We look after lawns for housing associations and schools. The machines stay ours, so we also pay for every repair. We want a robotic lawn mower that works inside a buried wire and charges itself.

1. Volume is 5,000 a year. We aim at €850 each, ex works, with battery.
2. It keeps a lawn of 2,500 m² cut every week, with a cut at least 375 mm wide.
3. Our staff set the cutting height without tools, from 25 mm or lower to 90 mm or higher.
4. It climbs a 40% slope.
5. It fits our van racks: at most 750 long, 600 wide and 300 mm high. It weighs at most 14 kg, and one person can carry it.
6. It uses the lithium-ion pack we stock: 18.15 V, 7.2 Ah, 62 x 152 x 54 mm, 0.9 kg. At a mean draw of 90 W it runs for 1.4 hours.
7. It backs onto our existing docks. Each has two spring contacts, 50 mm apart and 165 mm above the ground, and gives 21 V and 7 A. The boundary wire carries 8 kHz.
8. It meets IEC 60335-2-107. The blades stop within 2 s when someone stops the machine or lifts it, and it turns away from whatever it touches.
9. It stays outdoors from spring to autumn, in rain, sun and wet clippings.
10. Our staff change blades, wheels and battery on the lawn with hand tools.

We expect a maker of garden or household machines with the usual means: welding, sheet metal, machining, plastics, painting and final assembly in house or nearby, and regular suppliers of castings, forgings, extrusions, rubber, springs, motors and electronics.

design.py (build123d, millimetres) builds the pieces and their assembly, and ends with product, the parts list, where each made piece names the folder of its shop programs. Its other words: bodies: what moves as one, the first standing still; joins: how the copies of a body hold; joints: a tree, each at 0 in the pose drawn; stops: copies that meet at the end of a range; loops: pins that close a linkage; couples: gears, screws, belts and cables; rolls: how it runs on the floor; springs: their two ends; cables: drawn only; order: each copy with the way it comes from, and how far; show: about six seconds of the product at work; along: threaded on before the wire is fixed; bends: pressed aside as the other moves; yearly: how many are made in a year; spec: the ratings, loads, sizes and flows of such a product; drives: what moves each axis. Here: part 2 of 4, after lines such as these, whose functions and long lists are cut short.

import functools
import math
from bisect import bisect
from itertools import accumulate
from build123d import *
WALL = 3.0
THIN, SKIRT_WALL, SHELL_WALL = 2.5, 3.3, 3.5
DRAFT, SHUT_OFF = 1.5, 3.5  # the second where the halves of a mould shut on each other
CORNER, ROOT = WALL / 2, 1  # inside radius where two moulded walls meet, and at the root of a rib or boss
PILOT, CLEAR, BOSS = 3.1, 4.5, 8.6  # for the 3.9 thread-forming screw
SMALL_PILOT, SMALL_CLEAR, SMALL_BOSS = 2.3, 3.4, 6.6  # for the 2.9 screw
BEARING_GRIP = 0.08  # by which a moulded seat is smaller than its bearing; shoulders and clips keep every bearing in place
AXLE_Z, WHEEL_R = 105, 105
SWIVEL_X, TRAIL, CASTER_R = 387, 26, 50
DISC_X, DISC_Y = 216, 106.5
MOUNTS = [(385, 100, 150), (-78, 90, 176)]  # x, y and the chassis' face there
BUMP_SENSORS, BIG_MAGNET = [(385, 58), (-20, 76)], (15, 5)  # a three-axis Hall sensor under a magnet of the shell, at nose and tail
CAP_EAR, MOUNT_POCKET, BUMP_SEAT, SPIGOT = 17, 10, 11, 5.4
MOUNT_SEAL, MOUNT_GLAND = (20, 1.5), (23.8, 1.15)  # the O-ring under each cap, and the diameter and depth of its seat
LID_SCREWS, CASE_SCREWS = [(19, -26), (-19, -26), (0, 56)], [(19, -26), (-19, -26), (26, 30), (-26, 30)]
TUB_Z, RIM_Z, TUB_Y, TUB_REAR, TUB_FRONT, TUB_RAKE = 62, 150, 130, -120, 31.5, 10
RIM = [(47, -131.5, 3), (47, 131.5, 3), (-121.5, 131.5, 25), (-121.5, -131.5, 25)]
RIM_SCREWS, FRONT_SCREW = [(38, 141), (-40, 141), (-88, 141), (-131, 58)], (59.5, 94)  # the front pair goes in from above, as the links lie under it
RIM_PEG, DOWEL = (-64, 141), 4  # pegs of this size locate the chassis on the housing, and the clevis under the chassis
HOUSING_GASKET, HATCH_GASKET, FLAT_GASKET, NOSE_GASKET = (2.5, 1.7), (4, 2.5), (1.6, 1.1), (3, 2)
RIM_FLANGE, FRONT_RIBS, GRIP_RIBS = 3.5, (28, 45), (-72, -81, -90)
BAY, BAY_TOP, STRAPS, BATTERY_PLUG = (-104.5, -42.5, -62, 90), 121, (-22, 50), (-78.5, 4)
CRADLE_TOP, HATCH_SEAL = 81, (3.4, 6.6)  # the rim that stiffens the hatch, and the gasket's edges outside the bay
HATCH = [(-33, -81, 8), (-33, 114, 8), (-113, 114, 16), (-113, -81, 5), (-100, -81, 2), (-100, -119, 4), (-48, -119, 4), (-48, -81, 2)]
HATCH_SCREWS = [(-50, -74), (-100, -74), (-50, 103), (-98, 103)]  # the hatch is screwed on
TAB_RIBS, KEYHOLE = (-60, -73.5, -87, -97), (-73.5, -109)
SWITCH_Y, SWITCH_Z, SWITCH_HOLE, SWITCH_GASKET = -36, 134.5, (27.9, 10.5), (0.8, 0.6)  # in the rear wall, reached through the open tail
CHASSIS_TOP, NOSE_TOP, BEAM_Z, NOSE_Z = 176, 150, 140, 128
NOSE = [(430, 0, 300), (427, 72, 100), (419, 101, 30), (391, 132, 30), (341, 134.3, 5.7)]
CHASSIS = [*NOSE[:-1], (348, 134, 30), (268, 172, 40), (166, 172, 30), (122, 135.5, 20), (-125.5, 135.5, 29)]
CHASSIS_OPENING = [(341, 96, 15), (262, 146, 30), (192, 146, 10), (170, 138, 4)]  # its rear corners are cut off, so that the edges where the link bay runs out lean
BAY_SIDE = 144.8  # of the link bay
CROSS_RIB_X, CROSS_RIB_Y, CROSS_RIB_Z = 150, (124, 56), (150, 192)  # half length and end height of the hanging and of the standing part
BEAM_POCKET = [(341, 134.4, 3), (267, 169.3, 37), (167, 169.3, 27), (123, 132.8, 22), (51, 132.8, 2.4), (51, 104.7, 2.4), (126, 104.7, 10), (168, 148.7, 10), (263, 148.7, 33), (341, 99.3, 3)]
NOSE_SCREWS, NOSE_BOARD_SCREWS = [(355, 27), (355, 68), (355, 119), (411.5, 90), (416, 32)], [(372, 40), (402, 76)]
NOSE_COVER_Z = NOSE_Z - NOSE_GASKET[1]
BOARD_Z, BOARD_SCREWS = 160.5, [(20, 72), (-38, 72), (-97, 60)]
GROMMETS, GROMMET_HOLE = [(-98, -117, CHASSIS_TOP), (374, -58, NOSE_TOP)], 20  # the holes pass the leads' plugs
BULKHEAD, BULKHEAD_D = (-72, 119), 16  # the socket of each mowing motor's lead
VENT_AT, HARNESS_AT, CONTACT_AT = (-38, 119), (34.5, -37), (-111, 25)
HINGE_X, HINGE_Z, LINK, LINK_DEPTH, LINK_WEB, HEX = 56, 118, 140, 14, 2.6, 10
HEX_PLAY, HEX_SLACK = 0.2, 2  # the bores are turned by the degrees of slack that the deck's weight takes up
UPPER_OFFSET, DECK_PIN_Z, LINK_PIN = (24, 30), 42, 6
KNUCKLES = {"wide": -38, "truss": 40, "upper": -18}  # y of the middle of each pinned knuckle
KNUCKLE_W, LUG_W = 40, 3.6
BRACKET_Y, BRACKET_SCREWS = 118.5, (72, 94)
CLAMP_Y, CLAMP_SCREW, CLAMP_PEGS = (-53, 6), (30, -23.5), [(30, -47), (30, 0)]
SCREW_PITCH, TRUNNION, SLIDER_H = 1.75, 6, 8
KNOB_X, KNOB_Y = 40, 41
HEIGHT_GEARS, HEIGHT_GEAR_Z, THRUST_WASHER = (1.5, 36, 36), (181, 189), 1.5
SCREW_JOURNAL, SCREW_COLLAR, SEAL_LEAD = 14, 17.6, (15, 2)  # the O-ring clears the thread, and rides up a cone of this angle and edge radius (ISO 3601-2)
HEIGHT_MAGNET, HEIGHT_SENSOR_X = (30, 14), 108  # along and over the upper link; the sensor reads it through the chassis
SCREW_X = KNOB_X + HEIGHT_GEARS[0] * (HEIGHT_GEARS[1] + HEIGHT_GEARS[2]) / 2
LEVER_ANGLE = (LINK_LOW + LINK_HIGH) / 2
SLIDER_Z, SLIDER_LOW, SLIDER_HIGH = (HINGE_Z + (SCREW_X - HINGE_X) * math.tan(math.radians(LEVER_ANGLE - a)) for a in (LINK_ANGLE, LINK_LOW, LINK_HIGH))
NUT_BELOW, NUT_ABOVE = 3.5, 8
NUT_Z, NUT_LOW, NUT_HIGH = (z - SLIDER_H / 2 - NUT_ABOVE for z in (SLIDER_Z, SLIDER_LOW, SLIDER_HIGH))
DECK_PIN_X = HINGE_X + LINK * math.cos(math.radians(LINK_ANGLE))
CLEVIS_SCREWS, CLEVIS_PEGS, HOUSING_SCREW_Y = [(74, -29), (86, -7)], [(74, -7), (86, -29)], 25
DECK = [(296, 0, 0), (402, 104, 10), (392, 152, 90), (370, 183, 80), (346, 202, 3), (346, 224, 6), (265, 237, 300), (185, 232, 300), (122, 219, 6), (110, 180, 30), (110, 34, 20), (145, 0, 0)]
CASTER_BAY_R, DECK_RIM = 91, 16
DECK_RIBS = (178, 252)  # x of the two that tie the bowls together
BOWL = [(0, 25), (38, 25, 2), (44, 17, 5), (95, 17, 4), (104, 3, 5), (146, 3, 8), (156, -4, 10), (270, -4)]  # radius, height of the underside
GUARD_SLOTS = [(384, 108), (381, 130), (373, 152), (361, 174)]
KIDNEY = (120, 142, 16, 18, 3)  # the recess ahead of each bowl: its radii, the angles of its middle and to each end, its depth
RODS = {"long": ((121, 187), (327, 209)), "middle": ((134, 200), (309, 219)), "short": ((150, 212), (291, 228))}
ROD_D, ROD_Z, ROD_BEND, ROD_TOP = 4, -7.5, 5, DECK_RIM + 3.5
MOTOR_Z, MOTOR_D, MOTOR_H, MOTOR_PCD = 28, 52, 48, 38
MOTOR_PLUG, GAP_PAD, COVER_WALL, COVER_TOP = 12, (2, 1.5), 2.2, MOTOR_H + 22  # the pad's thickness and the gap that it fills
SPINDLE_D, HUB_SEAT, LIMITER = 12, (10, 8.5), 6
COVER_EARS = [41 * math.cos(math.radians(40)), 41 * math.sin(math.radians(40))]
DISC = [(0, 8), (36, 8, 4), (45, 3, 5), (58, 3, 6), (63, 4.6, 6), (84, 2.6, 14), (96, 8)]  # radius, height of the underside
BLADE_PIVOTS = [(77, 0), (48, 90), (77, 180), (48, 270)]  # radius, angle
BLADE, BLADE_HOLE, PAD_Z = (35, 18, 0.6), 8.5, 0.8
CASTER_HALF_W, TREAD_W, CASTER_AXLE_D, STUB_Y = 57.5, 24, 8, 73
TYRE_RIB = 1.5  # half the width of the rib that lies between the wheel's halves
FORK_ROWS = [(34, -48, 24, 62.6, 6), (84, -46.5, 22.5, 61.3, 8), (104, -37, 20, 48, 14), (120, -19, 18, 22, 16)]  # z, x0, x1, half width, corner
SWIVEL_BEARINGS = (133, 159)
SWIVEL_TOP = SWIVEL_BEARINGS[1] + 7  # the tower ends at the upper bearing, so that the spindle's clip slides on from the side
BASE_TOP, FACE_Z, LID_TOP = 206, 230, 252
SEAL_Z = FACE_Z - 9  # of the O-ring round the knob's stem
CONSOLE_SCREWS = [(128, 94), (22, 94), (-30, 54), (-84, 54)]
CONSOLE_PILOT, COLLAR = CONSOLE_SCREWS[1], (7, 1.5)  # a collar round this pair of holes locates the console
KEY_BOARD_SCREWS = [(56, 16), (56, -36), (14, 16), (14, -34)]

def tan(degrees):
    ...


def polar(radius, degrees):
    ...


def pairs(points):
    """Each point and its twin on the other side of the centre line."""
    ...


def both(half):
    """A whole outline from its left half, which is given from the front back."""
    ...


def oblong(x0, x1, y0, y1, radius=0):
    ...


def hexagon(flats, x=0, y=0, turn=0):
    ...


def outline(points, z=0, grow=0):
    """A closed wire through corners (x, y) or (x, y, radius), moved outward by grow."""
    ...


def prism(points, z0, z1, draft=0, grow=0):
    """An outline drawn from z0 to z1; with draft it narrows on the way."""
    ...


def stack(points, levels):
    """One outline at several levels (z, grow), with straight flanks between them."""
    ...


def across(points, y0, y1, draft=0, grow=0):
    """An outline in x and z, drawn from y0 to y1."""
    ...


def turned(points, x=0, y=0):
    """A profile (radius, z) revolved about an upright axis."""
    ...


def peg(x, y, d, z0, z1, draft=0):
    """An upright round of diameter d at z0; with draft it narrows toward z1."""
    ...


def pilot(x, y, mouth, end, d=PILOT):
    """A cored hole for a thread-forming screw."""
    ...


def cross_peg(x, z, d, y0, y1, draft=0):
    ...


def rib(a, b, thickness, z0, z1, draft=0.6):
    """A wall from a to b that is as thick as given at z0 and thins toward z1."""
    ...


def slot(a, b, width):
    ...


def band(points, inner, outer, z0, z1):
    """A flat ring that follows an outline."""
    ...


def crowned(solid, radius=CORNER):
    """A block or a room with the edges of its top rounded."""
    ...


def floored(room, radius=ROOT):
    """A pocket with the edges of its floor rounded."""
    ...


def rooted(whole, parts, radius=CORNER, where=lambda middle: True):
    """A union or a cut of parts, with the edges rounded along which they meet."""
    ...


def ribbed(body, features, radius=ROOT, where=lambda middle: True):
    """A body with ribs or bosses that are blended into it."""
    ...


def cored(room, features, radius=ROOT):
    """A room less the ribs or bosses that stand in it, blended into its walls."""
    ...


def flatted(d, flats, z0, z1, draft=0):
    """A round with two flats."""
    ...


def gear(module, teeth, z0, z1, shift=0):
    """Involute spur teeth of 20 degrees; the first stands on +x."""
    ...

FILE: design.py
def make_caster_tyre():
    bore = CASTER_R - 4.5  # stretched by one in a hundred on its seat
    side = [(bore - 2, TYRE_RIB), (bore, TYRE_RIB), (bore + 0.1, TREAD_W / 2), (CASTER_R - 0.8, TREAD_W / 2, 2.6)]
    with BuildPart() as tyre:
        add(turned([*side, (CASTER_R + 0.15, 0, 60), *((p[0], -p[1], *p[2:]) for p in reversed(side))]))
    return tyre.part


def fork_body(wall=0):
    rows = [(z - wall * (0.6 if z > 100 else 0.3), *rest) for z, *rest in FORK_ROWS[:-1]] + [(FORK_ROWS[-1][0] - wall, *FORK_ROWS[-1][1:])]
    return Solid.make_loft([outline(oblong(x0, x1, -y, y, r), z, -wall * (0.5 if z > 110 else 1)) for z, x0, x1, y, r in rows], ruled=True)


def under_fork(lift=0):
    """All that lies under the fork's lower edge."""
    side = across([(-90, 86), (-37.5, 86, 3), (-TRAIL - 9, 38, 9), (-TRAIL + 10, 38, 9), (19, 92, 6), (60, 92), (60, 0), (-90, 0)], -120, 120, grow=lift)
    return side.fuse(Plane.YZ.location * prism([(46, 66), (18, 102.5, 8), (-18, 102.5, 8), (-46, 66)], -89, -TRAIL, grow=lift))


def make_caster_fork():
    with BuildPart() as fork:
        add(fork_body())
        ribs = [rib((0, -50), (0, 50), 2.6, 121, 105), rib((-30, 0), (22, 0), 2.6, 121, 106)]
        add(fork_body(3.4).cut(peg(0, 0, 17.4, 121, 104, 0.8), *ribs), mode=Mode.SUBTRACT)
        add(under_fork(), mode=Mode.SUBTRACT)
        add([cross_peg(-TRAIL, CASTER_R, 15.6, side * 60.5, side * STUB_Y, 1.5) for side in (1, -1)])
        add(cross_peg(-TRAIL, CASTER_R, CASTER_AXLE_D + 0.1, -80, 80), mode=Mode.SUBTRACT)
        add(peg(0, 0, 9.92, 100, 125), mode=Mode.SUBTRACT)
    return fork.part


def clip_groove(start, way=1):
    """The groove for a DIN 6799 7 clip on a shaft of 8."""
    return [(4, start), (3.5, start), (3.5, start + 1.1 * way), (4, start + 1.1 * way)]


AXLE_CLIP, SPINDLE_CLIP = STUB_Y + 0.2, SWIVEL_TOP + 0.1
AXLE_END = [*clip_groove(AXLE_CLIP), (4, AXLE_CLIP + 2.5), (3.5, AXLE_CLIP + 3), (0, AXLE_CLIP + 3)]
CASTER_SPINDLE = [(0, 104), (4.5, 104), (5, 104.5), (5, FORK_ROWS[-1][0]), (6, FORK_ROWS[-1][0]), (6, SWIVEL_BEARINGS[0] - 0.5), (5.5, SWIVEL_BEARINGS[0]), (4, SWIVEL_BEARINGS[0]),
                  *clip_groove(SPINDLE_CLIP), (4, SPINDLE_CLIP + 2.5), (3.5, SPINDLE_CLIP + 3), (0, SPINDLE_CLIP + 3)]


def make_caster_axle():
    with BuildPart() as axle:
        add(turned([*AXLE_END, *((r, -z) for r, z in reversed(AXLE_END))]))
    return axle.part


def make_caster_spindle():  # knurled where it stands in the fork
    with BuildPart() as spindle:
        add(turned(CASTER_SPINDLE))
    return spindle.part


def make_caster_cap():
    with BuildPart() as cap:
        add(turned([(0, 7), (13, 7, 2), (13.2, 2), (15.3, 2, 1.5), (15.5, -6), (14, -6), (13.35, -5), (13.25, 0), (11.3, 0), (11.1, 5), (0, 5)]))
    return cap.part


# Rear housing and chassis

def tub_body(wall=0):
    rise = RIM_Z - TUB_Z + 2
    side = [(TUB_FRONT, TUB_Z, 13), (TUB_FRONT + rise * tan(TUB_RAKE), TUB_Z + rise), (TUB_FRONT + rise * tan(TUB_RAKE), RIM_Z + 9), (TUB_REAR - 5, RIM_Z + 9), (TUB_REAR - 5, TUB_Z)]
    plan = [(70, -TUB_Y), (70, TUB_Y), (TUB_REAR, TUB_Y, 23.5), (TUB_REAR, -TUB_Y, 23.5)]
    upright = prism(plan, TUB_Z, RIM_Z + wall, -1, grow=-wall)
    if wall:  # the room inside is rounded in its front corners too
        profile = across(side, -140, 140, grow=-wall)
        return rooted(upright & profile, (upright, profile), 5 - wall, lambda p: p.Z < RIM_Z)
    return upright.fillet(5, upright.edges().group_by(Axis.Z)[0].filter_by(lambda e: e.center().X < 60)) & across([(x, z - 0.5 * (x < 0 and z < 100), *r) for x, z, *r in side], -140, 140)


def tub_side_y(z):
    """The flat pads under the gearbox screws."""
    return round(TUB_Y + (z - TUB_Z) * tan(1) + 0.7, 1)


SWITCH_X = TUB_REAR - (SWITCH_Z - TUB_Z) * tan(1)


def switch_hole(x0, x1):
    """The panel cut-out of a 31 x 14 rocker switch."""
    width, height = SWITCH_HOLE
    return prism(oblong(x0, x1, SWITCH_Y - width / 2, SWITCH_Y + width / 2), SWITCH_Z - height / 2, SWITCH_Z + height / 2)


def make_rear_housing():
    bay, gasket_top = oblong(*BAY, 4), TUB_Z + WALL + HATCH_GASKET[1]
    with BuildPart() as tub:
        axles = [Plane((0, side * TUB_Y, AXLE_Z), x_dir=(1, 0, 0), z_dir=(0, side, 0)).location for side in (1, -1)]
        add(ribbed(tub_body(), [axle * turned([(24, -1), (26.8, -1), (26.5, 10), (24.3, 10)]) for axle in axles]))
        add([prism(RIM, RIM_Z, RIM_Z - RIM_FLANGE, DRAFT, grow=7), *(peg(x, y, 12, RIM_Z, RIM_Z - RIM_FLANGE, DRAFT) for x, y in pairs([*RIM_SCREWS, RIM_PEG]))])
        add([turned([(0, RIM_Z), (DOWEL / 2, RIM_Z), (DOWEL / 2 - 0.04, RIM_Z + 4), (1, RIM_Z + 5.5), (0, RIM_Z + 5.5)], x, y) for x, y in pairs([RIM_PEG])])
        for x, y in pairs([FRONT_SCREW]):
            add([prism(slot((x - 6, y), (x, y), 12), RIM_Z, RIM_Z - RIM_FLANGE, DRAFT), peg(x, y, BOSS, RIM_Z - 1, RIM_Z - 11, 1), rib((TUB_FRONT + 12, y), (x - 3, y), 2.2, RIM_Z - 1, RIM_Z - 10)])
        add([rib((TUB_FRONT, y), (42.5, y), 2.4, 126, 74) for y in FRONT_RIBS] + [rib((x, side * 121), (x, side * (TUB_Y - 0.4)), 3, TUB_Z + 5, TUB_Z + 0.2, DRAFT) for x in GRIP_RIBS for side in (1, -1)])
        raised = [prism(HATCH, TUB_Z + 1, TUB_Z + 2 * WALL, 10, grow=3.5), prism(bay, TUB_Z + 1, gasket_top + 2.8, 6, grow=HATCH_SEAL[1] + 3.7), prism(bay, TUB_Z + 1, CRADLE_TOP + 3.5, 0.6, grow=5.9),
                  prism(bay, TUB_Z + 1, BAY_TOP + THIN, 0.6, grow=3.4), *(peg(x, y, BOSS, TUB_Z + 1, TUB_Z + 17, 0.8) for x, y in HATCH_SCREWS)]
        add(tub_body(WALL).cut(*raised), mode=Mode.SUBTRACT)
        add([prism(HATCH, TUB_Z - 1, TUB_Z + WALL, DRAFT, grow=0.5), prism(bay, TUB_Z, BAY_TOP, 0.6, grow=0.6)], mode=Mode.SUBTRACT)
        add([prism(bay, TUB_Z, gasket_top, 1, grow=HATCH_SEAL[1] + 0.3), prism(bay, TUB_Z, CRADLE_TOP + 1, 0.6, grow=3.1)], mode=Mode.SUBTRACT)
        for y0, y1 in ((BAY[2] + 4, STRAPS[0] - 10), (STRAPS[0] + 10, STRAPS[1] - 10), (STRAPS[1] + 10, BAY[3] - 4)):  # two straps stay over the battery
            add(prism(oblong(BAY[0] + 3, BAY[1] - 3, y0, y1, 3), BAY_TOP - 1, BAY_TOP + 4), mode=Mode.SUBTRACT)
        add(switch_hole(SWITCH_X - 1, SWITCH_X + WALL + 1), mode=Mode.SUBTRACT)
        add([pilot(x, y, TUB_Z + WALL, TUB_Z + 15) for x, y in HATCH_SCREWS], mode=Mode.SUBTRACT)
        for side, axle in zip((1, -1), axles):
            with Locations(axle):
                add(turned([(16, -1), (19.9, -1), (19.6, 14), (16, 14)]))
                with PolarLocations(0, 6):
                    add(rib((19, 0), (25, 0), 2.2, -1, 9))
            add([cross_peg(x, AXLE_Z + v, 11, side * (tub_side_y(AXLE_Z + v) - 2), side * tub_side_y(AXLE_Z + v)) for x, v in CASE_SCREWS])
            add([cross_peg(0, AXLE_Z, 34, side * 126, side * 146, -0.6), *(cross_peg(x, AXLE_Z + v, CLEAR, side * 126, side * 136) for x, v in CASE_SCREWS)], mode=Mode.SUBTRACT)
        add(band(RIM, 0.2, 5, RIM_Z - HOUSING_GASKET[1], RIM_Z + 1), mode=Mode.SUBTRACT)
        add([peg(x, y, CLEAR, RIM_Z - 4, RIM_Z + 1) for x, y in pairs(RIM_SCREWS)] + [pilot(x, y, RIM_Z, RIM_Z - 12) for x, y in pairs([FRONT_SCREW])], mode=Mode.SUBTRACT)
    return tub.part


def make_housing_gasket():
    with BuildPart() as gasket:
        add(band(RIM, 0.6, 4.6, 0, HOUSING_GASKET[0]))
    return gasket.part


def make_battery_hatch():
    bay, face, (x, y) = oblong(*BAY, 4), TUB_Z + WALL, KEYHOLE
    bulge = lambda z, grow: outline(oblong(-104, -59, -45, 89, 8), z, grow)
    crest = lambda z, grow: outline(oblong(-101, -68, -42, 86, 6), z, grow)
    with BuildPart() as hatch:
        add(prism(HATCH, face, TUB_Z, DRAFT))
        add(Solid.make_loft([bulge(TUB_Z + 0.5, 0), crest(TUB_Z - 6, 0)], ruled=True))
        add(prism(bay, face, CRADLE_TOP, 0.6, grow=2.7) - prism(bay, face, CRADLE_TOP, -0.6, grow=0.1))
        fillet(hatch.edges(Select.LAST).group_by(Axis.Z)[0], THIN / 2)
        hollow = Solid.make_loft([bulge(face + 0.5, -1), crest(TUB_Z - 3.3, -1.8)], ruled=True)
        add(floored(hollow, CORNER), mode=Mode.SUBTRACT)
        add([rib((u, -116), (u, -79), 1.8, TUB_Z + 0.5, TUB_Z - 1.5, 3) for u in TAB_RIBS])
        add([prism(slot((-110.5, v - 5), (-110.5, v + 5), 2), TUB_Z - 1, TUB_Z + 0.7) for v in (-8, 18, 44)], mode=Mode.SUBTRACT)
        add([prism(oblong(x - 8.5, x + 8.5, y - 2, y + 2, 0.8), face, TUB_Z - 2, -1), prism(oblong(x - 2, x + 2, y - 4, y + 4, 0.8), face, TUB_Z - 2, -1)], mode=Mode.SUBTRACT)
        add([peg(u, v, CLEAR, 50, 70) for u, v in HATCH_SCREWS], mode=Mode.SUBTRACT)
    return hatch.part


def make_hatch_gasket():
    with BuildPart() as gasket:
        add(band(oblong(*BAY, 4), *HATCH_SEAL, 0, HATCH_GASKET[0]))
    return gasket.part


def make_battery_pad():
    with BuildPart() as pad:
        add(prism(oblong(BAY[0] + 11, BAY[1] - 11, -6, 6, 4), 0, 3))
    return pad.part


def make_battery():  # 5S3P of 18650 cells in a case, with the plug of its leads
    with BuildPart() as battery:
        add(prism(oblong(*BAY, 4), TUB_Z + WALL, BAY_TOP - 2, grow=-0.2))
        fillet(battery.edges().group_by(Axis.Z)[0], 2)
        with Locations(BATTERY_PLUG):
            add(prism(oblong(-13, 13, -5, 5, 1), BAY_TOP - 2, BAY_TOP + 1))
    return battery.part


def under_chassis_top(wall=0):
    return across([(-140, 100), (-140, CHASSIS_TOP), (255, CHASSIS_TOP, 30), (341, NOSE_TOP, 4), (450, NOSE_TOP), (450, 100)], -200, 200, grow=-wall)


def under_chassis(lift=0):
    """All that lies under the chassis' lower edge."""
    return across([(-200, RIM_Z), (55, RIM_Z), (57, BEAM_Z), (150, BEAM_Z), (200, NOSE_Z), (500, NOSE_Z), (500, 60), (-200, 60)], -240, 240, grow=lift)


def link_bay():
    """The room between the beams, open toward the deck."""
    return crowned(prism(both([(200, BAY_SIDE, 3), (169, BAY_SIDE, 6), (127, 102, 12), (51, 102, 2.4)]), 120, CHASSIS_TOP - WALL, 0.7, grow=0.3))


def cross_rib():
    """Its ends curve back to meet the beams squarely, and a gap passes the upper link."""
    course, lane, ends = oblong(0, CROSS_RIB_X, -CROSS_RIB_Y[0], CROSS_RIB_Y[0], 20), KNUCKLES["upper"], (CHASSIS_TOP, CROSS_RIB_Z[0])
    return prism(course, *ends, 0.6, grow=1.1).cut(prism(course, *ends, -0.6, grow=-1.1), rib((HINGE_X, lane), (DECK_PIN_X, lane), KNUCKLE_W, *ends, -0.6))


def motor_opening(grow=0):
    return prism(both(CHASSIS_OPENING), 120, 180, -0.7, grow=grow - 0.35)


def chassis_block(points, grow=0, wall=0):
    """An outline drawn up to the chassis' top, or a room drawn up to a wall's thickness under it, with its upper edges rounded."""
    block = prism(points, 120, 180, 0.7, grow=grow + 0.35) & under_chassis_top(wall)
    top = [face for face in block.faces() if face.normal_at().Z > 0.5]
    return block.fillet(CORNER + WALL - wall, block.edges().filter_by(lambda e: sum(e in face.edges() for face in top) == 1))

def make_chassis():
    top, under = CHASSIS_TOP, CHASSIS_TOP - WALL
    with BuildPart() as chassis:
        add(chassis_block(both(CHASSIS)))
        add(motor_opening(), mode=Mode.SUBTRACT)
        hanging = [peg(x, y, BOSS + 0.4, top, top - 13.5, 0.7) for x, y in pairs(CONSOLE_SCREWS)]
        hanging += [peg(x, y, SMALL_BOSS + 0.4, top, BOARD_Z, 0.7) for x, y in pairs(BOARD_SCREWS)]
        hanging += [peg(x, y, BOSS + 0.8, top, BEAM_Z, 0.6) for x, y in pairs([(x, BRACKET_Y) for x in BRACKET_SCREWS])]
        hanging += [peg(x, y, BOSS + 0.4, NOSE_TOP, NOSE_Z, 0.7) for x, y in pairs(NOSE_SCREWS)]
        hanging += [peg(x, y, SMALL_BOSS + 0.4, NOSE_TOP, NOSE_Z + 6.5, 0.7) for x, y in pairs(NOSE_BOARD_SCREWS)]
        hanging += [peg(SCREW_X, KNOB_Y, SCREW_JOURNAL + 6.6, top, SLIDER_HIGH + SLIDER_H / 2, 0.7)]
        hanging += [peg(x, y, 25.4, z, z - MOUNT_POCKET - THIN, 1) for x, y, z in pairs(MOUNTS)]
        hanging += [rib((x, -140), (x, 140), 2.2, top, top - 8) for x in (-20, -56)] + [rib((49, y), (167, y), 2.2, top, top - 7) for y in (75, -75)]
        hanging += [rib((x, side * 90), (x + skew, side * 180), 2.2, top, BEAM_Z + 2) for x, skew in ((112, 14), (180, 14), (225, 14), (265, 40)) for side in (1, -1)]
        hanging += [rib((SWIVEL_X + 45, y), (SWIVEL_X - 45, -y), 2.2, NOSE_TOP, NOSE_Z + 12) for y in (22.5, -22.5)]
        rooms = [chassis_block(*pocket, WALL - 0.01) for pocket in ((RIM, 1.2), (BEAM_POCKET, 0), ([(x, -y, r) for x, y, r in BEAM_POCKET], 0))]
        rooms.append(cored(chassis_block(both(NOSE), -2.7, WALL - 0.01), [peg(SWIVEL_X, 0, 28.6, NOSE_TOP, NOSE_Z, 0.7)], CORNER))
        ears = [peg(x + u, y, SMALL_BOSS, z, z - 10, 1) for x, y, z in pairs(MOUNTS) for u in (CAP_EAR, -CAP_EAR)]
        wells = [part for x, y in pairs([FRONT_SCREW]) for part in (peg(x, y, 13.4, top, RIM_Z, 0.7), rib((49, y), (x, y), 2.4, top, RIM_Z), rib((x, y), (x, y * 1.1), 4.4, top, RIM_Z))]
        add([cored(room, hanging).cut(*ears) for room in rooms], mode=Mode.SUBTRACT)
        add(cored(link_bay(), [piece for piece in hanging if abs(piece.center().Y) < 100] + [cross_rib()]).cut(*wells), mode=Mode.SUBTRACT)
        add(rib((CROSS_RIB_X, -CROSS_RIB_Y[1]), (CROSS_RIB_X, CROSS_RIB_Y[1]), 2.2, top, CROSS_RIB_Z[1]))
        fillet(chassis.edges(Select.LAST).group_by(Axis.Z)[0], ROOT)
        for x, y in pairs([*RIM_SCREWS, RIM_PEG]):
            foot = (x, math.copysign(134, y)) if abs(y) > 100 else (-124, y)
            add([peg(x, y, BOSS, RIM_Z, RIM_Z + 13, 1), rib((x, y), foot, 4, RIM_Z, RIM_Z + 12)])
        add(under_chassis().cut(peg(SCREW_X, KNOB_Y, 30, 100, 160)), mode=Mode.SUBTRACT)
        add(peg(SWIVEL_X, 0, 27.6, NOSE_TOP, SWIVEL_TOP, 1))
        fillet(chassis.edges(Select.LAST).sort_by(Axis.Z)[0], CORNER)
        add([peg(KNOB_X, KNOB_Y, 13, top, HEIGHT_GEAR_Z[0] - 0.3, 1), peg(KNOB_X, KNOB_Y, 7.4, top, HEIGHT_GEAR_Z[1], 0.6)])
        add([peg(x, y, COLLAR[0], top, top + COLLAR[1], 5) for x, y in pairs([CONSOLE_PILOT])] + [turned([(0, under), (DOWEL / 2, under), (DOWEL / 2, under - 2), (1.4, under - 2.8), (0, under - 2.8)], *at) for at in CLEVIS_PEGS])
        (low, high), seat = SWIVEL_BEARINGS, (22 - BEARING_GRIP) / 2
        add(turned([(0, NOSE_Z), (12.3, NOSE_Z), (12, NOSE_Z + 0.5), (12, low - 0.7), (11.4, low - 0.7), (seat, low), (seat, low + 7), (9.8, low + 7), (9.6, high), (seat, high), (seat, SWIVEL_TOP - 0.6), (11.4, SWIVEL_TOP), (0, SWIVEL_TOP)], SWIVEL_X), mode=Mode.SUBTRACT)  # 608 seats
        holes = [peg(KNOB_X, KNOB_Y, 8, under - 1, top, 1), peg(KNOB_X, KNOB_Y, 3.6, top - 1, HEIGHT_GEAR_Z[1] - 2, 1), peg(SCREW_X, KNOB_Y, SCREW_JOURNAL + 0.2, top + 1, top - 8), peg(SCREW_X, KNOB_Y, SCREW_JOURNAL + 1.4, 128, top - 7, 0.6)]
        holes += [peg(SCREW_X, KNOB_Y, SCREW_JOURNAL + 2.4, top + 1, top - 2), *(peg(x, y, 8.8, top, RIM_Z + RIM_FLANGE, 0.7).fuse(peg(x, y, CLEAR, RIM_Z - 1, top)) for x, y in pairs([FRONT_SCREW]))]
        holes += [pilot(x, y, top + COLLAR[1], top - 11.7) for x, y in pairs(CONSOLE_SCREWS)]
        holes += [pilot(x, y, BOARD_Z, under, SMALL_PILOT) for x, y in pairs(BOARD_SCREWS)] + [pilot(x, y, NOSE_Z + 6.5, NOSE_TOP - WALL, SMALL_PILOT) for x, y in pairs(NOSE_BOARD_SCREWS)]
        holes += [pilot(x, y, RIM_Z, RIM_Z + 13) for x, y in pairs(RIM_SCREWS)] + [pilot(x, y, NOSE_Z, NOSE_TOP - WALL) for x, y in pairs(NOSE_SCREWS)]
        holes += [pilot(x, side * BRACKET_Y, mouth, end) for x in BRACKET_SCREWS for side in (1, -1) for mouth, end in ((BEAM_Z, BEAM_Z + 16), (top, BEAM_Z + 18))]
        holes += [peg(x, y, CLEAR, under - 1, top + 1) for x, y in [*CLEVIS_SCREWS, (SCREW_X, KNOB_Y + HOUSING_SCREW_Y), (SCREW_X, KNOB_Y - HOUSING_SCREW_Y)]]
        holes += [peg(x, y, LIMITER - 0.05, under - 1, top + 1) for x, y in pairs([CONTACT_AT])]
        holes += [peg(x, y, GROMMET_HOLE, z - 4, z + 1) for x, y, z in GROMMETS] + [peg(x, y, BULKHEAD_D + 0.2, under - 1, top + 1) for x, y in pairs([BULKHEAD])]
        holes += [peg(*VENT_AT, 6, under - 1, top + 1), prism(slot((HARNESS_AT[0], HARNESS_AT[1] - 13), (HARNESS_AT[0], HARNESS_AT[1] + 13), 14), under - 1, top + 1)]
        holes += [prism(slot((x, y - play), (x, y + play), DOWEL + 0.3), RIM_Z, RIM_Z + 13, 0.55) for (x, y), play in zip(pairs([RIM_PEG]), (0.05, 0.4))]
        for x, y, z in pairs(MOUNTS):
            holes += [floored(peg(x, y, 20.1, z + 0.5, z - MOUNT_POCKET, 0.55)), peg(x, y, MOUNT_GLAND[0], z, z - MOUNT_GLAND[1], DRAFT), *(pilot(x + u, y, z, z - 8.3, SMALL_PILOT) for u in (CAP_EAR, -CAP_EAR))]
        add(holes, mode=Mode.SUBTRACT)
    return chassis.part


def make_nose_cover():
    with BuildPart() as cover:
        add([prism(both(NOSE), NOSE_COVER_Z, NOSE_COVER_Z - THIN, DRAFT, grow=0.7), prism(oblong(308, 350, -76, 76, 4), NOSE_COVER_Z, NOSE_COVER_Z - THIN, DRAFT)])
        add([peg(x, y, BOSS, NOSE_COVER_Z, NOSE_Z) for x, y in pairs(NOSE_SCREWS)])
        add([peg(SWIVEL_X, 0, 16, 120, 130), *(peg(x, y, CLEAR, 120, 130) for x, y in pairs(NOSE_SCREWS))], mode=Mode.SUBTRACT)
    return cover.part


def make_nose_gasket():
    thickness = NOSE_GASKET[0]
    with BuildPart() as gasket:
        add([band(both(NOSE), -4.2, 0.3, 0, thickness), peg(SWIVEL_X, 0, 31, 0, thickness), prism(oblong(343, 427, -2.5, 2.5), 0, thickness)])
        add(peg(SWIVEL_X, 0, 24.8, 0, thickness), mode=Mode.SUBTRACT)
    return gasket.part


CONTACT = (1, 14, 7, 15.4, 22, 3)  # thickness, width, reach before and behind its screw, drop, bend radius; the leg lies on the chassis
CONTACT_HOLE, TERMINAL = 4.3, (7.5, 0.8, 8)  # reach, thickness and drop of the ring terminal under it


def make_charging_contact():
    thickness, width, toe, reach, drop, radius = CONTACT
    with BuildPart() as contact:
        add(across([(toe, 0), (toe, thickness), (-reach, thickness, radius + thickness), (-reach, -drop), (thickness - reach, -drop), (thickness - reach, 0, radius)], -width / 2, width / 2))
        Hole(CONTACT_HOLE / 2)
    return contact.part


MAIN_BOARD = [(26, -82, 3), (26, 82, 3), (-46, 82, 2), (-46, 100, 3), (-104, 100, 3), (-104, -100, 3), (-46, -100, 3), (-46, -82, 2)]
NOSE_BOARD, NOSE_BOARD_HOLE, KEY_BOARD = (364, 406, -108, 108), 30, (9, 61, -41, 21)


def circuit_board(corners, screws, holes=()):
    with BuildPart() as board:
        add(prism(corners, 0, 1.6))
        add([peg(x, y, 3.2, 0, 1.6) for x, y in screws] + [peg(x, y, d, 0, 1.6) for x, y, d in holes], mode=Mode.SUBTRACT)
    return board.part


def make_main_board():  # it hangs under the chassis, parts down
    return circuit_board(MAIN_BOARD, pairs(BOARD_SCREWS))


def make_nose_board():
    return circuit_board(oblong(*NOSE_BOARD, 3), pairs(NOSE_BOARD_SCREWS), [(SWIVEL_X, 0, NOSE_BOARD_HOLE)])


def make_key_board():
    return circuit_board(oblong(*KEY_BOARD, 3), KEY_BOARD_SCREWS)


# Deck suspension. Links are drawn level, from their rear pivot.

def two_sided(points, depth, grow=0):
    """A moulded block with its parting in the middle."""
    lean = depth / 2 * tan(1.2)
    return stack(points, [(-depth / 2, grow - lean), (0, grow), (depth / 2, grow - lean)])


def link_frame(points, pockets):
    """A rim with a web in its middle, and the same pockets on both sides."""
    return two_sided(points, LINK_DEPTH).cut(*pockets, *(pocket.mirror(Plane.XY) for pocket in pockets))


def honeycomb(points, cells, bosses):
    """The pockets that six-sided cells leave inside a link's rim."""
    top = LINK_DEPTH / 2 + 1
    pockets = prism(points, LINK_WEB / 2, top - 0.5, -1.2, grow=-WALL) & Compound([prism(corners, 1, top, -1, grow=-1) for corners in cells])
    return [pocket for pocket in pockets.cut(*(peg(x, y, BOSS, 0, top, 1) for x, y in bosses)).solids() if pocket.volume > 90]


def trellis(points, zigzag):
    """The pockets that a zigzag rib leaves inside a link's rim, with round corners."""
    z, radius = LINK_WEB / 2, 1.2
    cores = Face(outline(points, z, -WALL - radius)).cut(*(Face(outline(slot(a, b, 2 + 2 * radius), z)) for a, b in zip(zigzag, zigzag[1:])))
    floors = [Face(core.outer_wire().offset_2d(radius)) for core in cores.faces()]
    return [floored(Solid.extrude_taper(floor, (0, 0, LINK_DEPTH / 2), -1)) for floor in floors]


def pinned_knuckle(x, middle):
    """Its ends are chamfered, to find their way between the lugs."""
    half = KNUCKLE_W / 2
    return Pos(x, middle) * Plane.XZ.location * turned([(0, -half), (5.5, -half), (6.7, 1.2 - half), (6.7, half - 1.2), (5.5, half), (0, half)])


def pin_bore(x, middle):
    r, half = LINK_PIN / 2 + 0.1, KNUCKLE_W / 2
    return Pos(x, middle) * Plane.XZ.location * turned([(0, -half), (r + 0.4, -half), (r, 0.7 - half), (r, half - 0.7), (r + 0.4, half), (0, half)])


def hex_bore(y0, y1, turn=HEX_SLACK):
    return Rot(0, turn, 0) * across([(*corner, 0.6) for corner in hexagon(HEX + HEX_PLAY)], y0, y1)


def make_wide_link():
    middle, cell = KNUCKLES["wide"], 21
    cells = [hexagon(cell, cell * (i + j % 2 / 2), -93 + cell * math.sqrt(0.75) * j, 30) for i in range(8) for j in range(7)]
    rim = [(7.5, -96, 4), (62, -96, 15), (LINK - 22, middle - 19, 10), (LINK - 5, middle - 19, 4), (LINK - 5, middle + 19, 4), (LINK - 22, middle + 19, 10), (62, 20, 15), (7.5, 20, 4)]
    with BuildPart() as link:
        add(link_frame(rim, honeycomb(rim, cells, [CLAMP_SCREW, *CLAMP_PEGS])))
        add([cross_peg(0, 0, 18.4, -101, -72), cross_peg(0, 0, 18.4, 7, 22), pinned_knuckle(LINK, middle)])
        add([hex_bore(-102, 23), pin_bore(LINK, middle), *(peg(x, y, PILOT, -9, 9) for x, y in (CLAMP_SCREW, *CLAMP_PEGS))], mode=Mode.SUBTRACT)
    return link.part


def make_truss_link():
    middle = KNUCKLES["truss"]
    zigzag = [(15, 71), (23, 91), (35, 69), (50, 92), (66, 59), (84, 80), (96, 37), (114, 61), (130, 21)]
    rim = [(7.5, 72, 4), (56, 66, 20), (LINK - 22, middle - 19, 10), (LINK - 5, middle - 19, 4), (LINK - 5, middle + 19, 4), (LINK - 22, middle + 19, 10), (60, 94, 20), (7.5, 92, 4)]
    with BuildPart() as link:
        add(link_frame(rim, trellis(rim, zigzag)))
        add([cross_peg(0, 0, 18.4, 60.5, 101), pinned_knuckle(LINK, middle)])
        add([hex_bore(59, 102), pin_bore(LINK, middle)], mode=Mode.SUBTRACT)
    return link.part


def make_upper_link():
    zigzag = [(16 + (LINK - 32) * k / 6, 16 * (-1) ** k) for k in range(7)]
    rim = oblong(5, LINK - 5, -17, 17, 4)
    with BuildPart() as link:
        add(link_frame(rim, trellis(rim, zigzag)))
        add([pinned_knuckle(x, 0) for x in (0, LINK)])
        add([pin_bore(x, 0) for x in (0, LINK)], mode=Mode.SUBTRACT)
        (x, top), (magnet, seat) = HEIGHT_MAGNET, BIG_MAGNET
        add(peg(x, 0, magnet + 4.2, 1, top, 0.6))
        add([peg(x, 0, magnet + 0.2, top, top - seat, 0.55), floored(peg(x, 0, magnet - 1.4, top, LINK_WEB / 2, 1))], mode=Mode.SUBTRACT)
    return link.part


def make_link_clamp():
    y0, y1 = CLAMP_Y
    seat, face = -HEX / 2, -LINK_DEPTH / 2
    with BuildPart() as clamp:
        add(across([(-8.6, -0.5), (-5.55, -0.5), (-2.92, seat), (2.92, seat), (4, seat + 1.8), (6, seat + 1.8), (7, face), (37, face), (36.9, face - WALL), (-3.4, face - WALL, 4)], y0, y1))
        for k in range(6):
            y = y0 + 1.2 + (y1 - y0 - 2.4) * k / 5
            add(across([(-8.5, -0.5), (-8, -15, 8), (16, -15, 10), (24, face - 1), (0, face - 1), (-6, seat), (-7, -0.5)], y - 2, y + 2) & rib((-20, y), (40, y), 2.3, 0, -16, 1))
        add([rib((x, y0 + 1.2), (x, y1 - 1.2), 1.8, face - 2, -14.4, 1) for x in (1, 9)])
        add([part for x, y in CLAMP_PEGS for part in (peg(x, y, 6.6, face - 1, face - WALL - 1.4, 3), peg(x, y, PILOT - 0.2, face, face + 3, 2))])
        add(peg(*CLAMP_SCREW, CLEAR, -20, 0), mode=Mode.SUBTRACT)
    return clamp.part


HEX_END, JOURNAL_END = 101.5, 134
JOURNAL = [(5.8, HEX_END - 1), (4.8, HEX_END), (4, HEX_END), (4, JOURNAL_END - 0.5), (3.5, JOURNAL_END), (0, JOURNAL_END)]


def make_hinge_shaft():
    with BuildPart() as shaft:
        with BuildSketch(Plane.XY.offset(-HEX_END)):
            RegularPolygon(HEX / 2, 6, major_radius=False)
        extrude(amount=2 * HEX_END)
        add(turned([*JOURNAL[3:], *((r, -z) for r, z in reversed(JOURNAL[3:]))]))
        add(turned([*JOURNAL, *((r, -z) for r, z in reversed(JOURNAL))]), mode=Mode.INTERSECT)
    return shaft.part


def under_bracket(lift=0):
    return across([(10, HINGE_Z), (HINGE_X - 10.3, HINGE_Z), (HINGE_X - 9.5, HINGE_Z - 10, 8), (HINGE_X + 9, HINGE_Z - 10, 12), (104, 126), (140, 126), (140, 70), (10, 70)], -50, 50, grow=lift)


def bracket_channel(grow=0):
    half = BRACKET_Y - HEX_END - 4.1
    return crowned(prism(oblong(30, 103 - WALL, -half, half, 2.4), HINGE_Z - 12, BEAM_Z - WALL + grow, 0.8, grow=grow), CORNER + grow)


def bracket_bevel():
    """The bracket is cut back here to pass the rear housing."""
    return across([(20, HINGE_Z + 3), (HINGE_X - 10.5, HINGE_Z + 3), (60, BEAM_Z + 1), (20, BEAM_Z + 1)], -40, 40)


def make_hinge_bracket():
    half = BRACKET_Y - HEX_END - 0.3
    with BuildPart() as bracket:
        add(prism(oblong(HINGE_X - 10.5, 103, -half, half, 4), HINGE_Z - 11, BEAM_Z, 0.8, grow=0.15))
        add(bracket_channel(), mode=Mode.SUBTRACT)
        add([under_bracket(), bracket_bevel()], mode=Mode.SUBTRACT)
        add([turned([(4.45, BEAM_Z), (4.5, BEAM_Z + 1.2), (5, BEAM_Z + 2), (6.2, BEAM_Z + 2), (6.3, BEAM_Z)], x) for x in BRACKET_SCREWS])  # each ring takes a boss of the chassis
        add(rib((BRACKET_SCREWS[0] + 5.4, 0), (BRACKET_SCREWS[1] - 5.4, 0), 3.4, BEAM_Z, BEAM_Z + 2, 3))
        add([cross_peg(HINGE_X, HINGE_Z, 8.2, -30, 30), *(peg(x, 0, CLEAR, 130, 150) for x in BRACKET_SCREWS)], mode=Mode.SUBTRACT)
    return bracket.part


def lug(x, z, y, foot, radius=7):
    """An eye for a link pin, on a plate that widens toward its foot."""
    way = math.copysign(1, z - foot)
    side = across([(x - radius - 5, foot), (x - radius + 0.6, z + way * radius, radius - 1), (x + radius - 0.6, z + way * radius, radius - 1), (x + radius + 5, foot)], y - 4, y + 4)
    return side & rib((x - 30, y), (x + 30, y), LUG_W + 2 * abs(z - foot) * tan(0.55) - 0.4, foot, z + way * 10, 0.55)


def lug_places(middle):
    return [middle + side * (KNUCKLE_W / 2 + 0.2 + LUG_W / 2) for side in (1, -1)]


def make_link_clevis():
    x, z, top = HINGE_X + UPPER_OFFSET[0], HINGE_Z + UPPER_OFFSET[1], CHASSIS_TOP - WALL
    high, low = lug_places(KNUCKLES["upper"])
    with BuildPart() as clevis:
        add(prism(oblong(x - 13, x + 13, low - 3, high + 3, 2), top, top - WALL, DRAFT))
        add([lug(x, z, y, top - 1) for y in (low, high)] + [peg(u, v, BOSS, top - 1, top - 11.5, 1) for u, v in CLEVIS_SCREWS])
        add([cross_peg(x, z, LINK_PIN + 0.1, low - 5, high + 5), *(pilot(u, v, top, top - 12) for u, v in CLEVIS_SCREWS)], mode=Mode.SUBTRACT)
        add([peg(u, v, DOWEL + 0.15, top, top - WALL) for u, v in CLEVIS_PEGS], mode=Mode.SUBTRACT)
    return clevis.part


PIN_GRIP, PIN_GROOVE, PIN_TIP, PIN_LEAD, PIN_CAP = KNUCKLE_W + 2 * LUG_W + 1, (5, 0.8), 3.7, 1.2, (10, 2)  # the groove takes a DIN 6799 5 clip


def make_link_pin():
    r, (head, height), (root, width) = LINK_PIN / 2, PIN_CAP, PIN_GROOVE
    with BuildPart() as pin:
        add(turned([(0, height), (head / 2, height, 0.6), (head / 2, 0), (r, 0), (r, PIN_LEAD - PIN_GRIP - PIN_TIP), (r - PIN_LEAD, -PIN_GRIP - PIN_TIP), (0, -PIN_GRIP - PIN_TIP)]))
        add(turned(oblong(root / 2, r, -PIN_GRIP - width, -PIN_GRIP)), mode=Mode.SUBTRACT)
    return pin.part


# Cutting height: knob, gears, screw, nut and lever

LEVER_ARM = SCREW_X - HINGE_X
LEVER_TIP, PRONGS = LEVER_ARM + 7, (6.8, 14)  # how far the fork reaches under and over its slot: the upper prong carries the deck
LEVER = [(0, -8.6), (LEVER_TIP, -PRONGS[0], 2), (LEVER_TIP, 0), (LEVER_TIP - 0.3, PRONGS[1], 4), (LEVER_ARM - 8, PRONGS[1], 20), (0, 8.6)]
LEVER_SLOT = slot((LEVER_ARM - 0.5, 0), (LEVER_TIP + 9, 0), TRUNNION + 0.2)


def make_height_lever():
    with BuildPart() as lever:
        add(cross_peg(0, 0, 18.4, -15, 15))
        arm = across(LEVER, -20, 20).cut(across(LEVER_SLOT, -20, 20))
        add([arm & two_sided(oblong(-5, 50, side * 10.6, side * 14.6), 30) for side in (1, -1)])
        add(hex_bore(-16, 16, LEVER_ANGLE - HEX_SLACK), mode=Mode.SUBTRACT)
    return lever.part


def make_height_slider():  # it lies on the nut, and rises from it when the deck rides over a bump
    with BuildPart() as slider:
        add([two_sided(oblong(-9, 9, -10.3, 10.3, 7), SLIDER_H), cross_peg(0, 0, TRUNNION, -14.8, 14.8)])
        add([cross_peg(0, 0, 2.8, side * 14.8, side * 7.6, 1) for side in (1, -1)], mode=Mode.SUBTRACT)
        Hole(6.15)
    return slider.part


def make_height_nut():
    with BuildPart() as nut:
        add([prism(oblong(-10, 10, -15.1, 15.1, 2), 0, -NUT_BELOW, 1), peg(0, 0, 18, 0, NUT_ABOVE, 1)])
        Hole(6)
    return nut.part


SCREW_FOOT = NUT_LOW - NUT_BELOW
THREAD, SCREW_CLIP = (round(SCREW_FOOT + 0.5, 1), CHASSIS_TOP - 40), round(SCREW_FOOT - 10.3, 1)


SCREW_TOP, SCREW_FLATS, GEAR_GROOVE = HEIGHT_GEAR_Z[1] + 3, 6, HEIGHT_GEAR_Z[1] + 0.1  # the groove takes a DIN 6799 5 clip
LEAD_Z = THREAD[1] + 6
HEIGHT_SCREW = [(0, SCREW_CLIP - 2), (3.5, SCREW_CLIP - 2), (4, SCREW_CLIP - 1.5), *clip_groove(SCREW_CLIP), (4, THREAD[0]), (4.8, THREAD[0]), (6, THREAD[0] + 1.2), (6, THREAD[1]), (4.7, THREAD[1]), (4.7, THREAD[1] + 4), (6, THREAD[1] + 4),
                (6, LEAD_Z), (SCREW_JOURNAL / 2, LEAD_Z + (SCREW_JOURNAL / 2 - 6) / tan(SEAL_LEAD[0]), SEAL_LEAD[1]), (SCREW_JOURNAL / 2, CHASSIS_TOP + THRUST_WASHER),
                (SCREW_COLLAR / 2, CHASSIS_TOP + THRUST_WASHER), (SCREW_COLLAR / 2, HEIGHT_GEAR_Z[0]), (4, HEIGHT_GEAR_Z[0]), (4, SCREW_TOP - 0.5), (3.5, SCREW_TOP), (0, SCREW_TOP)]


def make_height_screw():  # M12
    with BuildPart() as screw:
        add(turned(HEIGHT_SCREW))
        add(turned(oblong(PIN_GROOVE[0] / 2, 5, GEAR_GROOVE, GEAR_GROOVE + PIN_GROOVE[1])), mode=Mode.SUBTRACT)
        add([prism(oblong(-8, 8, side * SCREW_FLATS / 2, side * 8), HEIGHT_GEAR_Z[0], SCREW_TOP) for side in (1, -1)], mode=Mode.SUBTRACT)
    return screw.part


def above_housing(grow=0):
    """The height housing is cut away here to pass the rear housing's rim."""
    return across([(20, HINGE_Z - 6), (HINGE_X - 9.3, HINGE_Z - 6), (HINGE_X - 8.7, HINGE_Z + 10, 8), (66, BEAM_Z), (68, 185), (20, 185)], -60, 60, grow=grow)


def housing_body(wall=0):
    floor = SCREW_FOOT - 9
    side = [(HINGE_X - 14, 190), (HINGE_X - 13, HINGE_Z - 14, 14), (76, floor, 10), (107, floor, 6), (108.5, 190)]
    block = prism(oblong(30, 120, -18.1, 18.1), floor - 1, CHASSIS_TOP - WALL + wall, -0.6, grow=-wall) & across(side, -30, 30, grow=-wall)
    return block.fillet(1.5 * THIN - wall, block.edges().filter_by(lambda e: abs(e.center().Y) > 10 and e.center().Z < CHASSIS_TOP - WALL - 1))


def make_height_housing():
    floor, top = SCREW_FOOT - 8, CHASSIS_TOP - WALL
    with BuildPart() as housing:
        add(housing_body())
        add([peg(SCREW_X, s * HOUSING_SCREW_Y, BOSS, top, top - 12, 1) for s in (1, -1)] + [rib((SCREW_X, -HOUSING_SCREW_Y), (SCREW_X, HOUSING_SCREW_Y), 3.4, top, top - 11)])
        add(housing_body(THIN).cut(peg(SCREW_X, 0, 14, floor, SCREW_FOOT, 1)), mode=Mode.SUBTRACT)
        add(above_housing(), mode=Mode.SUBTRACT)
        add([peg(SCREW_X, 0, 8.2, floor - 3, SCREW_FOOT + 1), cross_peg(HINGE_X, HINGE_Z, 12.2, -30, 30), *(pilot(SCREW_X, s * HOUSING_SCREW_Y, top, top - 12.5) for s in (1, -1))], mode=Mode.SUBTRACT)
    return housing.part


def gear_pockets(teeth):
    """A recess in each face leaves a web between hub and rim."""
    rim = HEIGHT_GEARS[0] * teeth / 2 - 4
    return [turned([(6.4, z), (6.7, z + way * 2.7), (rim - 0.3, z + way * 2.7), (rim, z)]) for z, way in zip(HEIGHT_GEAR_Z, (1, -1))]


def make_screw_gear():
    z0, z1 = HEIGHT_GEAR_Z
    with BuildPart() as wheel:
        add(gear(HEIGHT_GEARS[0], HEIGHT_GEARS[2], z0, z1))
        add(gear_pockets(HEIGHT_GEARS[2]), mode=Mode.SUBTRACT)
        add(flatted(8.12, SCREW_FLATS + 0.12, z0, z1), mode=Mode.SUBTRACT)
    return wheel.part


def make_knob_gear():
    z0, z1 = HEIGHT_GEAR_Z
    with BuildPart() as wheel:
        add(gear(*HEIGHT_GEARS[:2], z0, z1))
        add(gear_pockets(HEIGHT_GEARS[1]), mode=Mode.SUBTRACT)
        add([turned([(0, z1 - 1), (6.4, z1 - 1), (6, SEAL_Z - 0.3), (4.95, SEAL_Z - 0.3), (4.85, FACE_Z + 1.5), (0, FACE_Z + 1.5)]), flatted(9.6, 7.6, FACE_Z + 1.5, FACE_Z + 11, 0.55)])
        add(turned([(0, z0), (3.85, z0), (3.75, z1 + 1), (3.2, FACE_Z - 12), (2.2, FACE_Z - 11), (1.9, FACE_Z + 11), (0, FACE_Z + 11)]), mode=Mode.SUBTRACT)
    return wheel.part


def make_height_knob():
    z0, z1 = FACE_Z + 1.5, FACE_Z + 17.5
    with BuildPart() as knob:
        add(turned([(0, z1), (14.4, z1 - 0.6, 3), (16.4, z0), (13, z0), (11.4, z1 - 3, 1), (7.3, z1 - 2.8), (7.1, z0), (0, z0)]))
        with PolarLocations(19.2, 10):
            add(peg(0, 0, 7.6, z0 - 1, z1 + 1, -6.5), mode=Mode.SUBTRACT)
        add(flatted(9.72, 7.72, z0, z1 - 2.6, 0.55), mode=Mode.SUBTRACT)
    return knob.part


# The deck and its two cutters

@functools.cache
def under_deck(lift=0):
    """All that lies under the deck's two bowls and its front guards."""
    profile = [(-60, -40), (-60, BOWL[0][1]), *BOWL[1:], (BOWL[-1][0], -40)]
    section = Face(outline(profile, grow=lift)) & Face(outline(oblong(0, BOWL[-1][0] - 5, -30, 60)))
    half = (Pos(DISC_X, DISC_Y) * Rot(0, 0, 90) * Solid.revolve(Plane.XZ.location * section.faces()[0], 360, Axis.Z)) & prism(oblong(90, 430, 0, 260), -25, 60)
    inner, outer, middle, spread, depth = KIDNEY
    arc = lambda r, way, bend: [(*polar(r, middle - way * spread), 8), (*polar(r / math.cos(math.radians(spread)), middle), bend), (*polar(r, middle + way * spread), 8)]
    kidney = stack([*arc(outer, 1, 105), *arc(inner, -1, 80)], [(BOWL[-3][1] - 1, 1.2 * lift), (BOWL[-3][1] + depth + lift, 0.6 * lift - 2.4)])
    half = half.fuse(Pos(DISC_X, DISC_Y) * kidney)
    return half.fuse(half.mirror(Plane.XZ))


def deck_plan(inset, z0, z1, draft):
    corners = both([(404, 60, 0), *DECK[1:]])
    return prism(corners, z0, z1, draft, grow=-inset) - peg(SWIVEL_X, 0, 2 * (CASTER_BAY_R + inset), z0 - 1, z1 + 1, -draft)


def deck_tray():
    """The room over the bowls inside the deck's rim, rounded in plan and along the rim's root."""
    inside = deck_plan(WALL + 0.3, -7, MOTOR_Z + 2, -0.8)
    corners = inside.edges().filter_by(lambda e: e.bounding_box().size.Z > 1 and (abs(e.center().Y) < 1 and e.center().X < DISC_X or abs(e.center().Y) < CASTER_BAY_R + 5 and e.center().X > SWIVEL_X))
    inside = inside.fillet(2 * CORNER, corners)
    return rooted(inside.cut(under_deck(WALL)), (inside, under_deck(WALL)))


def rod_ends():
    return pairs([end for ends in RODS.values() for end in ends])


def cover_ears(y):
    return [(DISC_X + i * COVER_EARS[0], y + j * COVER_EARS[1]) for i in (1, -1) for j in (1, -1)]


def deck_pins():
    """x, z and middle y of the three link pins."""
    return [(DECK_PIN_X, DECK_PIN_Z, KNUCKLES["wide"]), (DECK_PIN_X, DECK_PIN_Z, KNUCKLES["truss"]), (DECK_PIN_X + UPPER_OFFSET[0], DECK_PIN_Z + UPPER_OFFSET[1], KNUCKLES["upper"])]


def make_deck():
    with BuildPart() as deck:
        add(deck_plan(0, -6, MOTOR_Z + 1, DRAFT))
        add([deck_tray(), deck_plan(-1, DECK_RIM, MOTOR_Z + 2, 0) - deck_plan(WALL + 1, DECK_RIM - 1, MOTOR_Z + 3, 0)], mode=Mode.SUBTRACT)
        rear, front = DECK_RIBS
        ribs = [rib((x, -64), (x, 64), 2.4, 4, 24) for x in DECK_RIBS] + [rib((x0, 0), (x1, 0), 2.4, 4, DECK_RIM + 2) for x0, x1 in ((153, rear), (front, 290))]
        spokes = [rib((DISC_X + a, side * (DISC_Y + b)), (DISC_X + 2.9 * a, side * (DISC_Y + 2.9 * b)), 2.4, 0, 24) for a, b in (polar(40, 12), polar(40, 58)) for side in (1, -1)]
        sockets = [peg(x, y, 9, -4, DECK_RIM, 1) for x, y in rod_ends()]
        *low, (x, z, middle) = deck_pins()
        lugs, towers = [lug(u, v, y, 9) for u, v, centre in low for y in lug_places(centre)], [lug(x, z, y, 4) for y in lug_places(middle)]
        web = rib(*((x + 4, y) for y in lug_places(middle)), 3.4, 4, 58)
        add(ribbed(deck.part, lugs, where=lambda p: p.Y > lug_places(KNUCKLES["wide"])[1] + 1), mode=Mode.REPLACE)
        add(ribbed(deck.part, ribs + spokes + sockets[2:]), mode=Mode.REPLACE)
        add(towers[0])
        add(ribbed(deck.part, [web, towers[1]]), mode=Mode.REPLACE)
        add([*sockets[:2], *(rib((x0, 0), (x1, 0), 2.3, 4, DECK_RIM - 1) for x0, x1 in (DECK_RIBS, (289, 294)))])  # these stand in the tray's own rounded corners
        add(under_deck(), mode=Mode.SUBTRACT)
        add([peg(x, y, 8, 5, ROD_Z + ROD_BEND - 0.5, DRAFT) for x, y in rod_ends()])
        for y in (DISC_Y, -DISC_Y):
            add([peg(DISC_X, y, 27.4, MOTOR_Z - 2, MOTOR_Z - 9, 1), *(peg(u, v, SMALL_BOSS + 0.4, MOTOR_Z, MOTOR_Z - 10) for u, v in cover_ears(y))])
            add(turned([(0, 18), (11.6, 18), (11, 19.5), (11, 24), (8.05, 24), (8.05, 29), (0, 29)], DISC_X, y), mode=Mode.SUBTRACT)
            add([peg(DISC_X + u, y + v, LIMITER - 0.05, 24, 29) for u, v in (polar(MOTOR_PCD / 2, 90 * k) for k in range(4))] + [pilot(u, v, MOTOR_Z + 1, MOTOR_Z - 8, SMALL_PILOT) for u, v in cover_ears(y)], mode=Mode.SUBTRACT)
        add([prism(slot((x - 7.5, y), (x + 7.5, y), 7), -6, 8) for x, y in pairs(GUARD_SLOTS)] + [peg(x, y, ROD_D + 0.1, -6, ROD_TOP) for x, y in rod_ends()], mode=Mode.SUBTRACT)
        add([cross_peg(x, z, LINK_PIN + 0.1, middle - 26, middle + 26) for x, z, middle in deck_pins()], mode=Mode.SUBTRACT)
    return deck.part


def rod_length(name):
    return round(math.dist(*RODS[name]), 1)


def guard_rod(name):
    length, rise = rod_length(name), ROD_TOP - ROD_Z
    with BuildPart() as rod:
        with BuildLine(Plane.XZ) as path:
            FilletPolyline((0, rise), (0, 0), (length, 0), (length, rise), radius=ROD_BEND)
        with BuildSketch(Plane.XY.offset(rise)):
            Circle(ROD_D / 2)
        sweep(path=path.line)
    return rod.part


def make_long_guard_rod():
    return guard_rod("long")


def make_middle_guard_rod():
    return guard_rod("middle")


def make_short_guard_rod():
    return guard_rod("short")

def make_mowing_motor():  # with the socket on its end, and the lead's plug in it
    bore = SPINDLE_D / 2 + 0.1
    with BuildPart() as motor:
        add(turned([(bore, -2), (8, -2), (8, 0), (MOTOR_D / 2, 0, 1), (MOTOR_D / 2, MOTOR_H, 2), (0, MOTOR_H), (0, MOTOR_H - 7), (15.5, MOTOR_H - 7), (15.5, 8), (bore, 8)]))
        add(prism(oblong(-7, 7, -5, 5, 1), MOTOR_H, MOTOR_H + MOTOR_PLUG))
        add([peg(*polar(MOTOR_PCD / 2, 90 * k), 4, 0, 8.5) for k in range(4)], mode=Mode.SUBTRACT)
    return motor.part


HUB_TOP, DISC_TOP = 13.5, DISC[0][1] + THIN


def make_mowing_rotor():
    with BuildPart() as rotor:
        add([peg(0, 0, 30.4, MOTOR_Z + 8.2, MOTOR_Z + MOTOR_H - 7.2), peg(0, 0, SPINDLE_D, HUB_TOP, MOTOR_Z + 9), flatted(*HUB_SEAT, DISC[0][1] + 0.6, HUB_TOP), peg(0, 0, 8, -4.5, DISC[0][1] + 0.6)])
    return rotor.part


def motor_room(grow=0):
    """The inside of a motor cover, with a turret over the motor's plug."""
    shoulder, top = MOTOR_H + GAP_PAD[1] + grow, COVER_TOP - COVER_WALL + grow
    return turned([(0, 0), (29.1 + grow, 0), (27.8 + grow, shoulder, 2 + grow), (14.2 + grow, shoulder, 3 - grow), (13.4 + grow, top, 0.8 + grow), (0, top)])


FINS, FIN = 20, [(31.6, -3.2, 1), (36, -2.6, 1.2), (36, 2.6, 1.2), (31.6, 3.2, 1)]  # radius, angle and rounding of each corner


def make_motor_cover():  # die-cast, with fins that shed the motor's heat
    with BuildPart() as cover:
        add([motor_room(COVER_WALL), turned([(0, 0), (37, 0), (36.8, 4.4, 0.8), (0, 4.4)])])
        add([prism(slot((0.6 * (x - DISC_X), 0.6 * y), (x - DISC_X, y), 11), 0, 3.4, 3) for x, y in cover_ears(0)])
        add(prism(oblong(30, 37.3, -8.5, 8.5, 1), 0, 3, DRAFT))  # a flat for the gate
        add(prism([(*polar(r, 360 / FINS * (k + 0.5) + a), bend) for k in range(FINS) for r, a, bend in FIN], 4, MOTOR_H - 2, 1))
        add([motor_room(), turned([(31.4, 0), (31.5, 1.5), (34.1, 1.5), (34.2, 0)])], mode=Mode.SUBTRACT)
        with Locations(*((x - DISC_X, y) for x, y in cover_ears(0))):
            Hole(SMALL_CLEAR / 2)
        Hole(GROMMET_HOLE / 2)
    return cover.part


def make_disc_hub():
    with BuildPart() as hub:
        add([peg(0, 0, 40, DISC_TOP, HUB_TOP), prism(hexagon(22), DISC[0][1] + 0.2, DISC_TOP)])
        add(flatted(HUB_SEAT[0] + 0.06, HUB_SEAT[1] + 0.08, 0, 20), mode=Mode.SUBTRACT)
    return hub.part


def under_disc(lift=0):
    """All that lies under the disc, whose four blade pads are sunk into it."""
    dish = turned([(0, -10), *((p[0], p[1] + lift * (1 + 0.1 * (p[0] > 80)), *p[2:]) for p in DISC), (DISC[-1][0] + 4, DISC[-1][1] + 2 + lift * 1.1), (DISC[-1][0] + 4, -10)])
    pads = [Rot(0, 0, angle) * (peg(radius - 4, 0, 30 - 2 * lift, PAD_Z + lift, 14, -12) if radius > 60 else prism([(42, -19, 4), (51, -25, 4), (58, 0, 50), (51, 25, 4), (42, 19, 4)], PAD_Z + lift, 14, -12, grow=-lift)) for radius, angle in BLADE_PIVOTS]
    return dish.cut(*pads)


def make_cutting_disc():
    with BuildPart() as disc:
        add(under_disc(THIN) & peg(0, 0, 2 * DISC[-1][0], -5, 20))
        add(under_disc(), mode=Mode.SUBTRACT)
        with Locations(*(polar(*pivot) for pivot in BLADE_PIVOTS)):
            add(peg(0, 0, 10, PAD_Z + 1, PAD_Z + 9.5, 1))
            add(peg(0, 0, 5, 0, PAD_Z + 7.5), mode=Mode.SUBTRACT)
        add(prism(hexagon(22.15), 0, 20), mode=Mode.SUBTRACT)
    return disc.part


BEVEL, BLADE_BORE, BLADE_SLOT = 18, 5.3, ((17, -1.2), (19.4, 1.2), 5)


def make_blade():
    length, width, thickness = BLADE
    with BuildPart() as blade:
        with BuildSketch(Plane.YZ.offset(-BLADE_HOLE)):
            Trapezoid(width, thickness, BEVEL, align=(Align.CENTER, Align.MIN))
        extrude(amount=length)
        add([peg(0, 0, BLADE_BORE, 0, thickness), prism(slot(*BLADE_SLOT), 0, thickness)], mode=Mode.SUBTRACT)
    return blade.part


def make_blade_screw():
    with BuildPart() as screw:
        add(turned([(0, 3.4), (4.5, 3.4, 1.6), (4.5, 1.2), (2.5, 1.2), (2.5, 0), (2, 0), (2, -6), (0, -6)]))
        add([prism(oblong(-u, u, -v, v), 2, 4) for u, v in ((2.2, 0.5), (0.5, 2.2))], mode=Mode.SUBTRACT)
    return screw.part
